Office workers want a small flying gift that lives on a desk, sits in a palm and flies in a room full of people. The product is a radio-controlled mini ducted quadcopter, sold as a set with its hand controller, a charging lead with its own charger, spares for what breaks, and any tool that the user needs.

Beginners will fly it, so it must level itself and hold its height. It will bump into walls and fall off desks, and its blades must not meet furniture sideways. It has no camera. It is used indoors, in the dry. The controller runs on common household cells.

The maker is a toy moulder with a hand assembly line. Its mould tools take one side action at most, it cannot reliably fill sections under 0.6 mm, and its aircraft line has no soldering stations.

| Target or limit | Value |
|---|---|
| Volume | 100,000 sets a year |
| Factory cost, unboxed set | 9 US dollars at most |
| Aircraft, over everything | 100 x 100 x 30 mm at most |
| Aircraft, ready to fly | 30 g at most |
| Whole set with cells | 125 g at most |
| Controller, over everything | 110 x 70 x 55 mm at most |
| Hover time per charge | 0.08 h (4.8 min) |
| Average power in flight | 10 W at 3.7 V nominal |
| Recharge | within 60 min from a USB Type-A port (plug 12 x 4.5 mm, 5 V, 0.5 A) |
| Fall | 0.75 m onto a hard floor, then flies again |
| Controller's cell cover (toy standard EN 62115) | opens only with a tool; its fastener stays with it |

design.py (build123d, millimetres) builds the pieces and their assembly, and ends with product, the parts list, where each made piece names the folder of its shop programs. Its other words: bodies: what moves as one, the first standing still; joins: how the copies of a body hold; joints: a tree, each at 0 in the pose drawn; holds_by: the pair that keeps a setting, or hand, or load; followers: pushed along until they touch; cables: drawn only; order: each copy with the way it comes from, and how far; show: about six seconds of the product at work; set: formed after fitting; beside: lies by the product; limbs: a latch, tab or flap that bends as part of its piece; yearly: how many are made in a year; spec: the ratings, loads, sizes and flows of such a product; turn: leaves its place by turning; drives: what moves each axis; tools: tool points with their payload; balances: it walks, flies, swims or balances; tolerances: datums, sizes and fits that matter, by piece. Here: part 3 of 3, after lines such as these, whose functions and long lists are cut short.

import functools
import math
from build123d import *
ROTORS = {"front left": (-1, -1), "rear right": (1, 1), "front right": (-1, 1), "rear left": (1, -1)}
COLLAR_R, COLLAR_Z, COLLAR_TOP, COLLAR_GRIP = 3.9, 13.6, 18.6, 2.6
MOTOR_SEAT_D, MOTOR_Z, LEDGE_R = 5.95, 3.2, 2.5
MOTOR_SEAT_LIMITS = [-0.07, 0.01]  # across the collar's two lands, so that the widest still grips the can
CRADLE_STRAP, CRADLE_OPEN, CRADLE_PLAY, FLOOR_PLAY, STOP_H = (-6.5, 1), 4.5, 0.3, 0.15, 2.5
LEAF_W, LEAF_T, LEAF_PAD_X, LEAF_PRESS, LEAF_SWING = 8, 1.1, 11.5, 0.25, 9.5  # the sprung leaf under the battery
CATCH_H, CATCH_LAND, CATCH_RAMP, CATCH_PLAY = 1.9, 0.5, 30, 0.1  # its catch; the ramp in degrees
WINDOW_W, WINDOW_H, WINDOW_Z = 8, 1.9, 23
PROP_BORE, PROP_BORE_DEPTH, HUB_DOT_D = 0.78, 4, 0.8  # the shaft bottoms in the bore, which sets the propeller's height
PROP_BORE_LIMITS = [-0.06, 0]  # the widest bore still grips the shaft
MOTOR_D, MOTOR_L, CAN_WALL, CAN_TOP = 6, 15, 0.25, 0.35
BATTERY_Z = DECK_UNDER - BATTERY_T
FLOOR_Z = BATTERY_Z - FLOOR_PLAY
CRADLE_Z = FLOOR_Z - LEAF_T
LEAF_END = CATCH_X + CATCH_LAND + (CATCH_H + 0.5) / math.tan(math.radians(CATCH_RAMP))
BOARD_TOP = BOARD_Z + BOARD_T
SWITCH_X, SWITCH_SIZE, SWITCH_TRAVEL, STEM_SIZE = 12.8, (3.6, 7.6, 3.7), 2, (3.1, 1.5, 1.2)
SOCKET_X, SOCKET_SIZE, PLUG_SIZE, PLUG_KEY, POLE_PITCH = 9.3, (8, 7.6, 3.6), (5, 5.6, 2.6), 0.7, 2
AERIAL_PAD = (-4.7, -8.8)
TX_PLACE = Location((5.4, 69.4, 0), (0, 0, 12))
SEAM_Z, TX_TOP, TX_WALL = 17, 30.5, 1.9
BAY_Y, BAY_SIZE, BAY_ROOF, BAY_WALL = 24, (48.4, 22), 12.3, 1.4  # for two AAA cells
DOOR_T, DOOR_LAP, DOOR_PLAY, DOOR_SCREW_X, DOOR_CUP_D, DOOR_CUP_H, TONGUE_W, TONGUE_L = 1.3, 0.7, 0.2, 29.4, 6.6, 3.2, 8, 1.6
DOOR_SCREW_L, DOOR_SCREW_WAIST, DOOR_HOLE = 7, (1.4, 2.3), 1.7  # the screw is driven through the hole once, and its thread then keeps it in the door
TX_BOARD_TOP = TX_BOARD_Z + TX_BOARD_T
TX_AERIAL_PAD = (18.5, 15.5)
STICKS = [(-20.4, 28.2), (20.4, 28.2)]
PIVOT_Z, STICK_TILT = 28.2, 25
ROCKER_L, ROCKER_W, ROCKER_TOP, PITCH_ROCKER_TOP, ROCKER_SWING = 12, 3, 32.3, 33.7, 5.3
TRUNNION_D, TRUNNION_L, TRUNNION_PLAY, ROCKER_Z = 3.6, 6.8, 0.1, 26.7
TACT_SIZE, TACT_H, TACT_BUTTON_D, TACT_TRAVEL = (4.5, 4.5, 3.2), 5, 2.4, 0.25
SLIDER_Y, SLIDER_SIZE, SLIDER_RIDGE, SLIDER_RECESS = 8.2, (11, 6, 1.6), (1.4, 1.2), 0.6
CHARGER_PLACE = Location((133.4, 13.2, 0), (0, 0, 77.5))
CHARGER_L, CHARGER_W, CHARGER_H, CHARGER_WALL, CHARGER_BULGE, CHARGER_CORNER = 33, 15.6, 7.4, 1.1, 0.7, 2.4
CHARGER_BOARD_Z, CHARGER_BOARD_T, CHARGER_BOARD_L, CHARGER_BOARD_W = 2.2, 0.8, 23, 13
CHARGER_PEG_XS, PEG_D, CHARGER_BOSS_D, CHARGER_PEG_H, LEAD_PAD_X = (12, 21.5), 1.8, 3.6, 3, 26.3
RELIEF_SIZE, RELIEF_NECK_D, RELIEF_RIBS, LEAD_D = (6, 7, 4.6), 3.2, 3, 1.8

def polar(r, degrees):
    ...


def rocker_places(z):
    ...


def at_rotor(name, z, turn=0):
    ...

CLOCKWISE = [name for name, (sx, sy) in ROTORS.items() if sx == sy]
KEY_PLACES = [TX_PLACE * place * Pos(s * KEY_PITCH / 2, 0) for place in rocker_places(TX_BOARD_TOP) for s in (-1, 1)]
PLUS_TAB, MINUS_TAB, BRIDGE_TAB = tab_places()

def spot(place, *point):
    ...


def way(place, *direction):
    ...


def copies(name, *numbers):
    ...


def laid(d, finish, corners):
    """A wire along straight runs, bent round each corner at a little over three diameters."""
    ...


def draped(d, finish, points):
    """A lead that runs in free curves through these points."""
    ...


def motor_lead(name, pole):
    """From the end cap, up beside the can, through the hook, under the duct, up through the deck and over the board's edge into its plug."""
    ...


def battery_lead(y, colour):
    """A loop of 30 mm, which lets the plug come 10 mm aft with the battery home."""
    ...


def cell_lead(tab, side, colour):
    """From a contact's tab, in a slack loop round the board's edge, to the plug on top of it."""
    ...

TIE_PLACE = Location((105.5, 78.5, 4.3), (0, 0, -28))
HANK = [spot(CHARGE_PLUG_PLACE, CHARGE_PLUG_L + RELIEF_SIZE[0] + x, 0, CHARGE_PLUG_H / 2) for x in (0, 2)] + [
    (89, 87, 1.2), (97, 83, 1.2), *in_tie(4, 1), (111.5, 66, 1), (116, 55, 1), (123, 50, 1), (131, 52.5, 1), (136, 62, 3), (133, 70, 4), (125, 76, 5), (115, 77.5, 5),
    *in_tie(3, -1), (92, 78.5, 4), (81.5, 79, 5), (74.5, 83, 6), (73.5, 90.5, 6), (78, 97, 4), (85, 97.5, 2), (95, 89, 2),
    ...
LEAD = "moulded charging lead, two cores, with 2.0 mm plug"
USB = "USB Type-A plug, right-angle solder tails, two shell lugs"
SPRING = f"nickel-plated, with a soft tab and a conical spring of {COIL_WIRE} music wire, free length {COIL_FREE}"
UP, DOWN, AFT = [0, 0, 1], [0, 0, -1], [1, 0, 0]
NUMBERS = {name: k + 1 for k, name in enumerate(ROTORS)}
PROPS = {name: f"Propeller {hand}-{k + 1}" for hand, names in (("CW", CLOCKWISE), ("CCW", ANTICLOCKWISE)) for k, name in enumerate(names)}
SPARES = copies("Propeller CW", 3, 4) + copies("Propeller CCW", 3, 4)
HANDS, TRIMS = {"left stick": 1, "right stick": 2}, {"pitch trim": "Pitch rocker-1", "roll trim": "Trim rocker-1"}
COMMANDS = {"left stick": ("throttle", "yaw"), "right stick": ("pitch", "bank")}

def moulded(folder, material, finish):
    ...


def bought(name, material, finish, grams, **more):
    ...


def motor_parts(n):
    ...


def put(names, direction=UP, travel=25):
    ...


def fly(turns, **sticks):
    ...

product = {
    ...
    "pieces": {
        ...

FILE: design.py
        "Door screw": bought(f"captive pan-head screw for plastics 2 x {DOOR_SCREW_L}, waisted, cross recess", "steel", "zinc steel", 0.25,
                             threads=[{"male": True, "d": 2, "pitch": -0.9, "from": [0, 0, -DOOR_SCREW_WAIST[1]], "to": [0, 0, -DOOR_SCREW_L]}]),
        "Case screw": {"bought": "TAPPING 2x8"},
        "Plus contact": bought("AAA battery contact, plus, nickel-plated, with a soft solder tab", "steel", "steel", 0.25, set=True),
        "Minus contact": bought(f"AAA battery spring contact, minus, {SPRING}", "steel", "steel", 0.33, set=True),
        "Bridge contact": bought(f"AAA battery spring contact, dual, {SPRING}", "steel", "steel", 0.57, set=True),
        "Cell": {"bought": "CELL AAA", "grams": 11.5},
        "Charger bottom": {**moulded("charger_bottom", "ABS", "#3a3535 translucent plastic"), "set": True},
        "Charger top": moulded("charger_top", "ABS", "#3a3535 translucent plastic"),
        "Charger board": {"folder": "charger_board", "material": "FR4", "finish": "green plastic"},
        "USB plug shell": bought(USB, "steel", "steel", 1.2),
        "USB plug insert": bought(USB, "PBT", "white plastic", 0.8),
        "Lead relief": bought(LEAD, "PVC", "black plastic", 0.2),
        "Charge plug": bought(LEAD, "PVC", "black plastic", 0.9),
        "Charge plug tip": bought(LEAD, "PA6", "white plastic", 0.1),
        "Driver handle": moulded("driver_handle", "ABS", "black plastic"),
        "Driver blade": bought("screwdriver blade PH00 2 x 73, hardened and nickel-plated", "steel", "chrome", 1.8),
    },
    "bodies": {
        "frame": ["Frame-1"],
        **{f"{name} propeller": [PROPS[name], f"Motor rotor-{n}"] for name, n in NUMBERS.items()},
        "aircraft switch knob": ["Aircraft switch knob-1", "Thumbpiece-1"],
        **{f"{name} yoke": [f"Stick yoke-{n}"] for name, n in HANDS.items()},
        **{f"{name} lever": [f"Stick lever-{n}", f"Stick skirt-{n}", f"Thumb cap-{n}"] for name, n in HANDS.items()},
        **{f"{name} rocker": [copy] for name, copy in TRIMS.items()},
        **{f"button {n}": [f"Tact button-{n}"] for n in range(1, 5)},
        "slider": ["Power slider-1", "Transmitter switch knob-1"],
    },
    "joins": [
        ["Canopy-1", "Frame-1", "snap"], ["Battery plug-1", "Power socket-1", "press"],
        ["Battery-1", "Frame-1", "snap"],  # the leaf's catch
        *[[f"Motor can-{n}", "Frame-1", "press"] for n in NUMBERS.values()],  # and under the collar's two barbs
        *[[PROPS[name], f"Motor rotor-{n}", "press"] for name, n in NUMBERS.items()],
        *[[part, "Flight board-1", "solder"] for part in ("Barometer-1", "Aircraft switch-1", "Power socket-1", *copies("Lead socket", 1, 2, 3, 4))],
        *[[f"Lead plug-{n}", f"Lead socket-{n}", "press"] for n in range(1, 6)],
        ["Thumbpiece-1", "Canopy-1", "snap"],
        *[[rocker, "Top shell-1", "snap"] for rocker in TRIMS.values()],
        ["Barometer foam-1", "Canopy-1", "glue"],
        ["Warning label-1", "Battery door-1", "glue"],
        *[[part, "Transmitter board-1", "solder"] for part in copies("Stick unit", 1, 2) + copies("Tact switch", 1, 2, 3, 4) + ["Transmitter switch-1", "Lamp-1", "Lead socket-5"]],
        *[[f"{a}-{n}", f"{b}-{n}", "press"] for a, b in (("Stick skirt", "Stick lever"), ("Thumb cap", "Stick skirt")) for n in (1, 2)],
        *[[dome_copy, "Top shell-1", "stake"] for dome_copy in copies("Dome", 1, 2)],
        ["Power slider-1", "Transmitter switch knob-1", "press"],
        *[[f"{pole} contact-1", "Bottom shell-1", "stake"] for pole in ("Plus", "Minus", "Bridge")],
        ["Charger top-1", "Charger bottom-1", "weld"],  # ultrasonic, with the pegs to locate
        *[[part, "Charger board-1", "solder"] for part in ("USB plug insert-1", "USB plug shell-1")],
        ["Driver handle-1", "Driver blade-1", "overmould"],
    ],
    "joints": [
        *[{"name": f"{name} rotor", "type": "hinge", "on": "frame", "moves": f"{name} propeller", "at": spot(at_rotor(name, MOTOR_Z + MOTOR_L), 0, 0, 0), "axis": DOWN if name in CLOCKWISE else UP} for name in ROTORS],
        {"name": "aircraft power", "type": "slide", "on": "frame", "moves": "aircraft switch knob", "at": [SWITCH_X, 0, WINDOW_Z], "axis": [0, 1, 0], "range": [0, SWITCH_TRAVEL]},
        # Sticks and rockers are thumbed aside, and the springs inside the stick units and tact switches bring them back
        *[{"name": name, "type": "hinge", "on": on, "moves": moves, "at": spot(TX_PLACE, *STICKS[n - 1], PIVOT_Z), "axis": way(TX_PLACE, *axis), "range": [-STICK_TILT, STICK_TILT], "holds_by": "hand"}
          for hand, n in HANDS.items() for name, on, moves, axis in zip(COMMANDS[hand], ("frame", f"{hand} yoke"), (f"{hand} yoke", f"{hand} lever"), ((-1, 0, 0), (0, 1, 0)))],
        # A rocker's range ends where a button bottoms; its opening leaves 10 degrees, to take up play and tolerances
        *[{"name": name, "type": "hinge", "on": "frame", "moves": f"{name} rocker", "at": spot(TX_PLACE * place, 0, 0, 0), "axis": way(TX_PLACE * place, 0, 1, 0),
           "range": [-ROCKER_SWING, ROCKER_SWING], "holds_by": "hand"} for name, place in zip(TRIMS, rocker_places(ROCKER_Z))],
        *[{"name": f"key {k + 1}", "type": "slide", "on": "frame", "moves": f"button {k + 1}", "at": spot(place, 0, 0, TACT_H), "axis": UP, "range": [-TACT_TRAVEL, 0]} for k, place in enumerate(KEY_PLACES)],
        {"name": "transmitter power", "type": "slide", "on": "frame", "moves": "slider", "at": spot(TX_PLACE, 0, SLIDER_Y, TX_BOARD_TOP + 2), "axis": way(TX_PLACE, 1, 0, 0), "range": [-SWITCH_TRAVEL, 0]},
    ],
    "tolerances": {
        "Frame": {"features": [{"at": spot(at_rotor(name, COLLAR_Z + COLLAR_GRIP / 2, 45 * sx * sy), MOTOR_SEAT_D / 2, 0, 0), "size": MOTOR_SEAT_LIMITS} for name, (sx, sy) in ROTORS.items()]},
        **{f"Propeller {hand}": {"features": [{"at": [0, 0, PROP_BORE_DEPTH / 2], "d": PROP_BORE, "size": PROP_BORE_LIMITS}]} for hand in ("CW", "CCW")},
    },
    "limbs": [{"name": "battery leaf", "of": "Frame-1", "box": [[CRADLE_STRAP[1], -LEAF_W / 2 - 0.1, CRADLE_Z - 0.1], [LEAF_END + 0.1, LEAF_W / 2 + 0.1, BATTERY_Z + CATCH_H + 0.1]],
               "at": [CRADLE_STRAP[1], 0, FLOOR_Z - LEAF_T / 2], "axis": [0, 1, 0], "range": [0, LEAF_SWING]}],
    "followers": [{"joint": f"key {n}", "between": [f"Tact button-{n}", TRIMS["pitch trim" if n < 3 else "roll trim"]], "toward": 1} for n in range(1, 5)],
    "drives": [{"joint": f"{name} rotor", "by": [f"Motor can-{n}", f"Motor rotor-{n}"], "rated": 0.0006, "peak": 0.00175, "speed": 30000 * 6, "brake": False} for name, n in NUMBERS.items()],
    "tools": [{"on": "Frame-1", "at": [0, 0, CRADLE_Z], "payload_kg": 0.003}],
    "balances": True,
    # Aircraft: VBAT, 3.7 V from the 220 mAh 25C cell (5.5 A), by the red and black 24 AWG lead and the 2.0 mm plug (5 A) to J1; about 2.4 A in hover, 4.8 A at full throttle.
    #   +3V0, 3.0 V and 60 mA, from regulator U5 behind the tail switch: controller U1, six-axis sensor U2, barometer U3, radio U4 with its wire aerial, lamps D5 and D6.
    #   Motors 1 to 4 (1.2 A each, 3.3 A stalled): low-side transistors Q1 to Q4 (5.7 A) with diodes D1 to D4, by a pair of 0.5 mm leads and a keyed plug (2 A) to sockets M1 to M4.
    #   U1 reads each motor's current on a 50 milliohm shunt, R11 to R14. It trims the pulses so that the four draw 4.8 A at most together, gives one motor more than 2 A
    #   for 30 ms at most, and stops them all when a rotor stays jammed for 0.1 s; its winding has then warmed by 5 K.
    #   There are no brakes, encoders or stop button: with the tail switch off the gates are pulled low, and the plug removes all power.
    # Transmitter: 3 V and 40 mA from two AAA cells, by two leads and a keyed plug to J1, a 0.2 A resettable fuse and the slide switch, for its controller, radio, sticks, keys, lamp and buzzer.
    # Charger: 5 V from the USB plug, by a diode, to a linear charger, 4.2 V and 0.26 A, by the two-core lead to the plug that takes the battery's.
    # The two controllers need firmware, which is no part of this design.
    "cables": [
        *[motor_lead(name, pole) for name in ROTORS for pole in (0, 1)],
        battery_lead(POLE_PITCH / 2, "red"), battery_lead(-POLE_PITCH / 2, "black"),
        laid(0.5, "white plastic", [(*AERIAL_PAD, BOARD_TOP), (*AERIAL_PAD, WINDOW_Z), (-10.5, -3.5, WINDOW_Z), (-10.5, 6.5, WINDOW_Z), (2, 6.5, WINDOW_Z)]),
        cell_lead(PLUS_TAB, -1, "red"), cell_lead(MINUS_TAB, 1, "black"),
        laid(0.6, "white plastic", [spot(TX_PLACE, *p, TX_BOARD_TOP + z) for p, z in ((TX_AERIAL_PAD, 0), (TX_AERIAL_PAD, 3), ((38, 11), 3), ((38, 21.5), 3))]),
        draped(LEAD_D, "black rubber", HANK),
        *[draped(0.7, f"{colour} plastic", [spot(CHARGER_PLACE, CHARGER_L - CHARGER_WALL - 1.1, 0.4 * s, CHARGER_H / 2), spot(CHARGER_PLACE, LEAD_PAD_X, 1.2 * s, CHARGER_BOARD_Z + CHARGER_BOARD_T + 0.35)]) for s, colour in ((1, "red"), (-1, "black"))],
        draped(1.2, "black rubber", [spot(TIE_PLACE, k / 5 - 1.6, *polar(3.6, 45 * k)) for k in range(17)]),
    ],
    "order": [
        put(["Frame-1"]),
        *[put(motor_parts(n)) for n in NUMBERS.values()],
        {"group": "flight electronics", "steps": [put(["Flight board-1"]), put(["Barometer-1"]), put(copies("Lead socket", 1, 2, 3, 4)), put(["Aircraft switch-1", "Aircraft switch knob-1"]), put(["Power socket-1"], DOWN)]},
        put(["@flight electronics"]), put(copies("Flight board screw", 1, 2)), put(copies("Lead plug", 1, 2, 3, 4), UP, 5), put(list(PROPS.values())),
        {"group": "cover", "steps": [put(["Canopy-1"]), put(["Barometer foam-1"], DOWN)]}, put(["@cover"]), put(["Thumbpiece-1"], AFT, 10),
        put(["Battery-1"], AFT, 40), put(["Battery plug-1"], AFT, 10),
        put(["Bottom shell-1"]), put(["Plus contact-1", "Minus contact-1", "Bridge contact-1"], DOWN),
        {"group": "transmitter electronics", "steps": [
            put(["Transmitter board-1"]), *[put([f"Stick unit-{n}", f"Stick yoke-{n}", f"Stick lever-{n}"]) for n in (1, 2)], *[put([f"Tact switch-{n}", f"Tact button-{n}"]) for n in range(1, 5)],
            put(["Transmitter switch-1", "Transmitter switch knob-1"]), put(["Lamp-1", "Lead socket-5"])]},
        put(["@transmitter electronics"]), put(copies("Short screw", 1, 2)), put(["Lead plug-5"], UP, 5), put(copies("Stick skirt", 1, 2)), put(["Power slider-1"]),
        {"group": "lid", "steps": [put(["Top shell-1"]), put(copies("Dome", 1, 2)), put(list(TRIMS.values()), DOWN)]},
        put(["@lid"], UP, 35), put(copies("Case screw", 1, 2, 3), DOWN, 30), put(copies("Thumb cap", 1, 2)), put(copies("Cell", 1, 2), DOWN),
        {"put": ["Battery door-1"], "turn": {"at": spot(TX_PLACE, -BAY_SIZE[0] / 2 - BAY_WALL, BAY_Y, TX_WALL / 2), "axis": way(TX_PLACE, 0, 1, 0), "angle": 5}, "path": [way(TX_PLACE, TONGUE_L + 0.1, 0, -0.15), [0, 0, -15]]},
        put(["Door screw-1"], DOWN), put(["Warning label-1"], DOWN),
        put(["Charger bottom-1"]),
        {"group": "charger electronics", "steps": [put(["Charger board-1"]), put(["USB plug shell-1", "USB plug insert-1"])]},
        put(["@charger electronics"]), put(["Lead relief-1", "Charge plug-1", "Charge plug tip-1"]), put(["Charger top-1"]),
        {"group": "screwdriver", "steps": [put(["Driver blade-1"]), put(["Driver handle-1"])]}, put(["@screwdriver"], [1, 0, 1], 15), put(SPARES),
    ],
    "show": [
        {"light": True, "seconds": 0.4},
        {"move": fly(2, throttle=STICK_TILT), "seconds": 1.4, "steady": True},
        {"move": fly(4.6, throttle=0, pitch=STICK_TILT), "seconds": 1.4, "steady": True},
        {"move": fly(7.2, pitch=0, bank=-STICK_TILT, yaw=STICK_TILT), "seconds": 1.4, "steady": True},
        {"move": fly(9, throttle=-STICK_TILT, bank=0, yaw=0), "seconds": 1.4, "steady": True},
    ],
    "beside": ["Bottom shell-1", "Charger bottom-1", "Charge plug-1", "Driver handle-1", "Driver blade-1", *SPARES],
    "spec": {"grams": 110, "volts": 3.7, "watts": 10, "run_hours": 0.08},
}
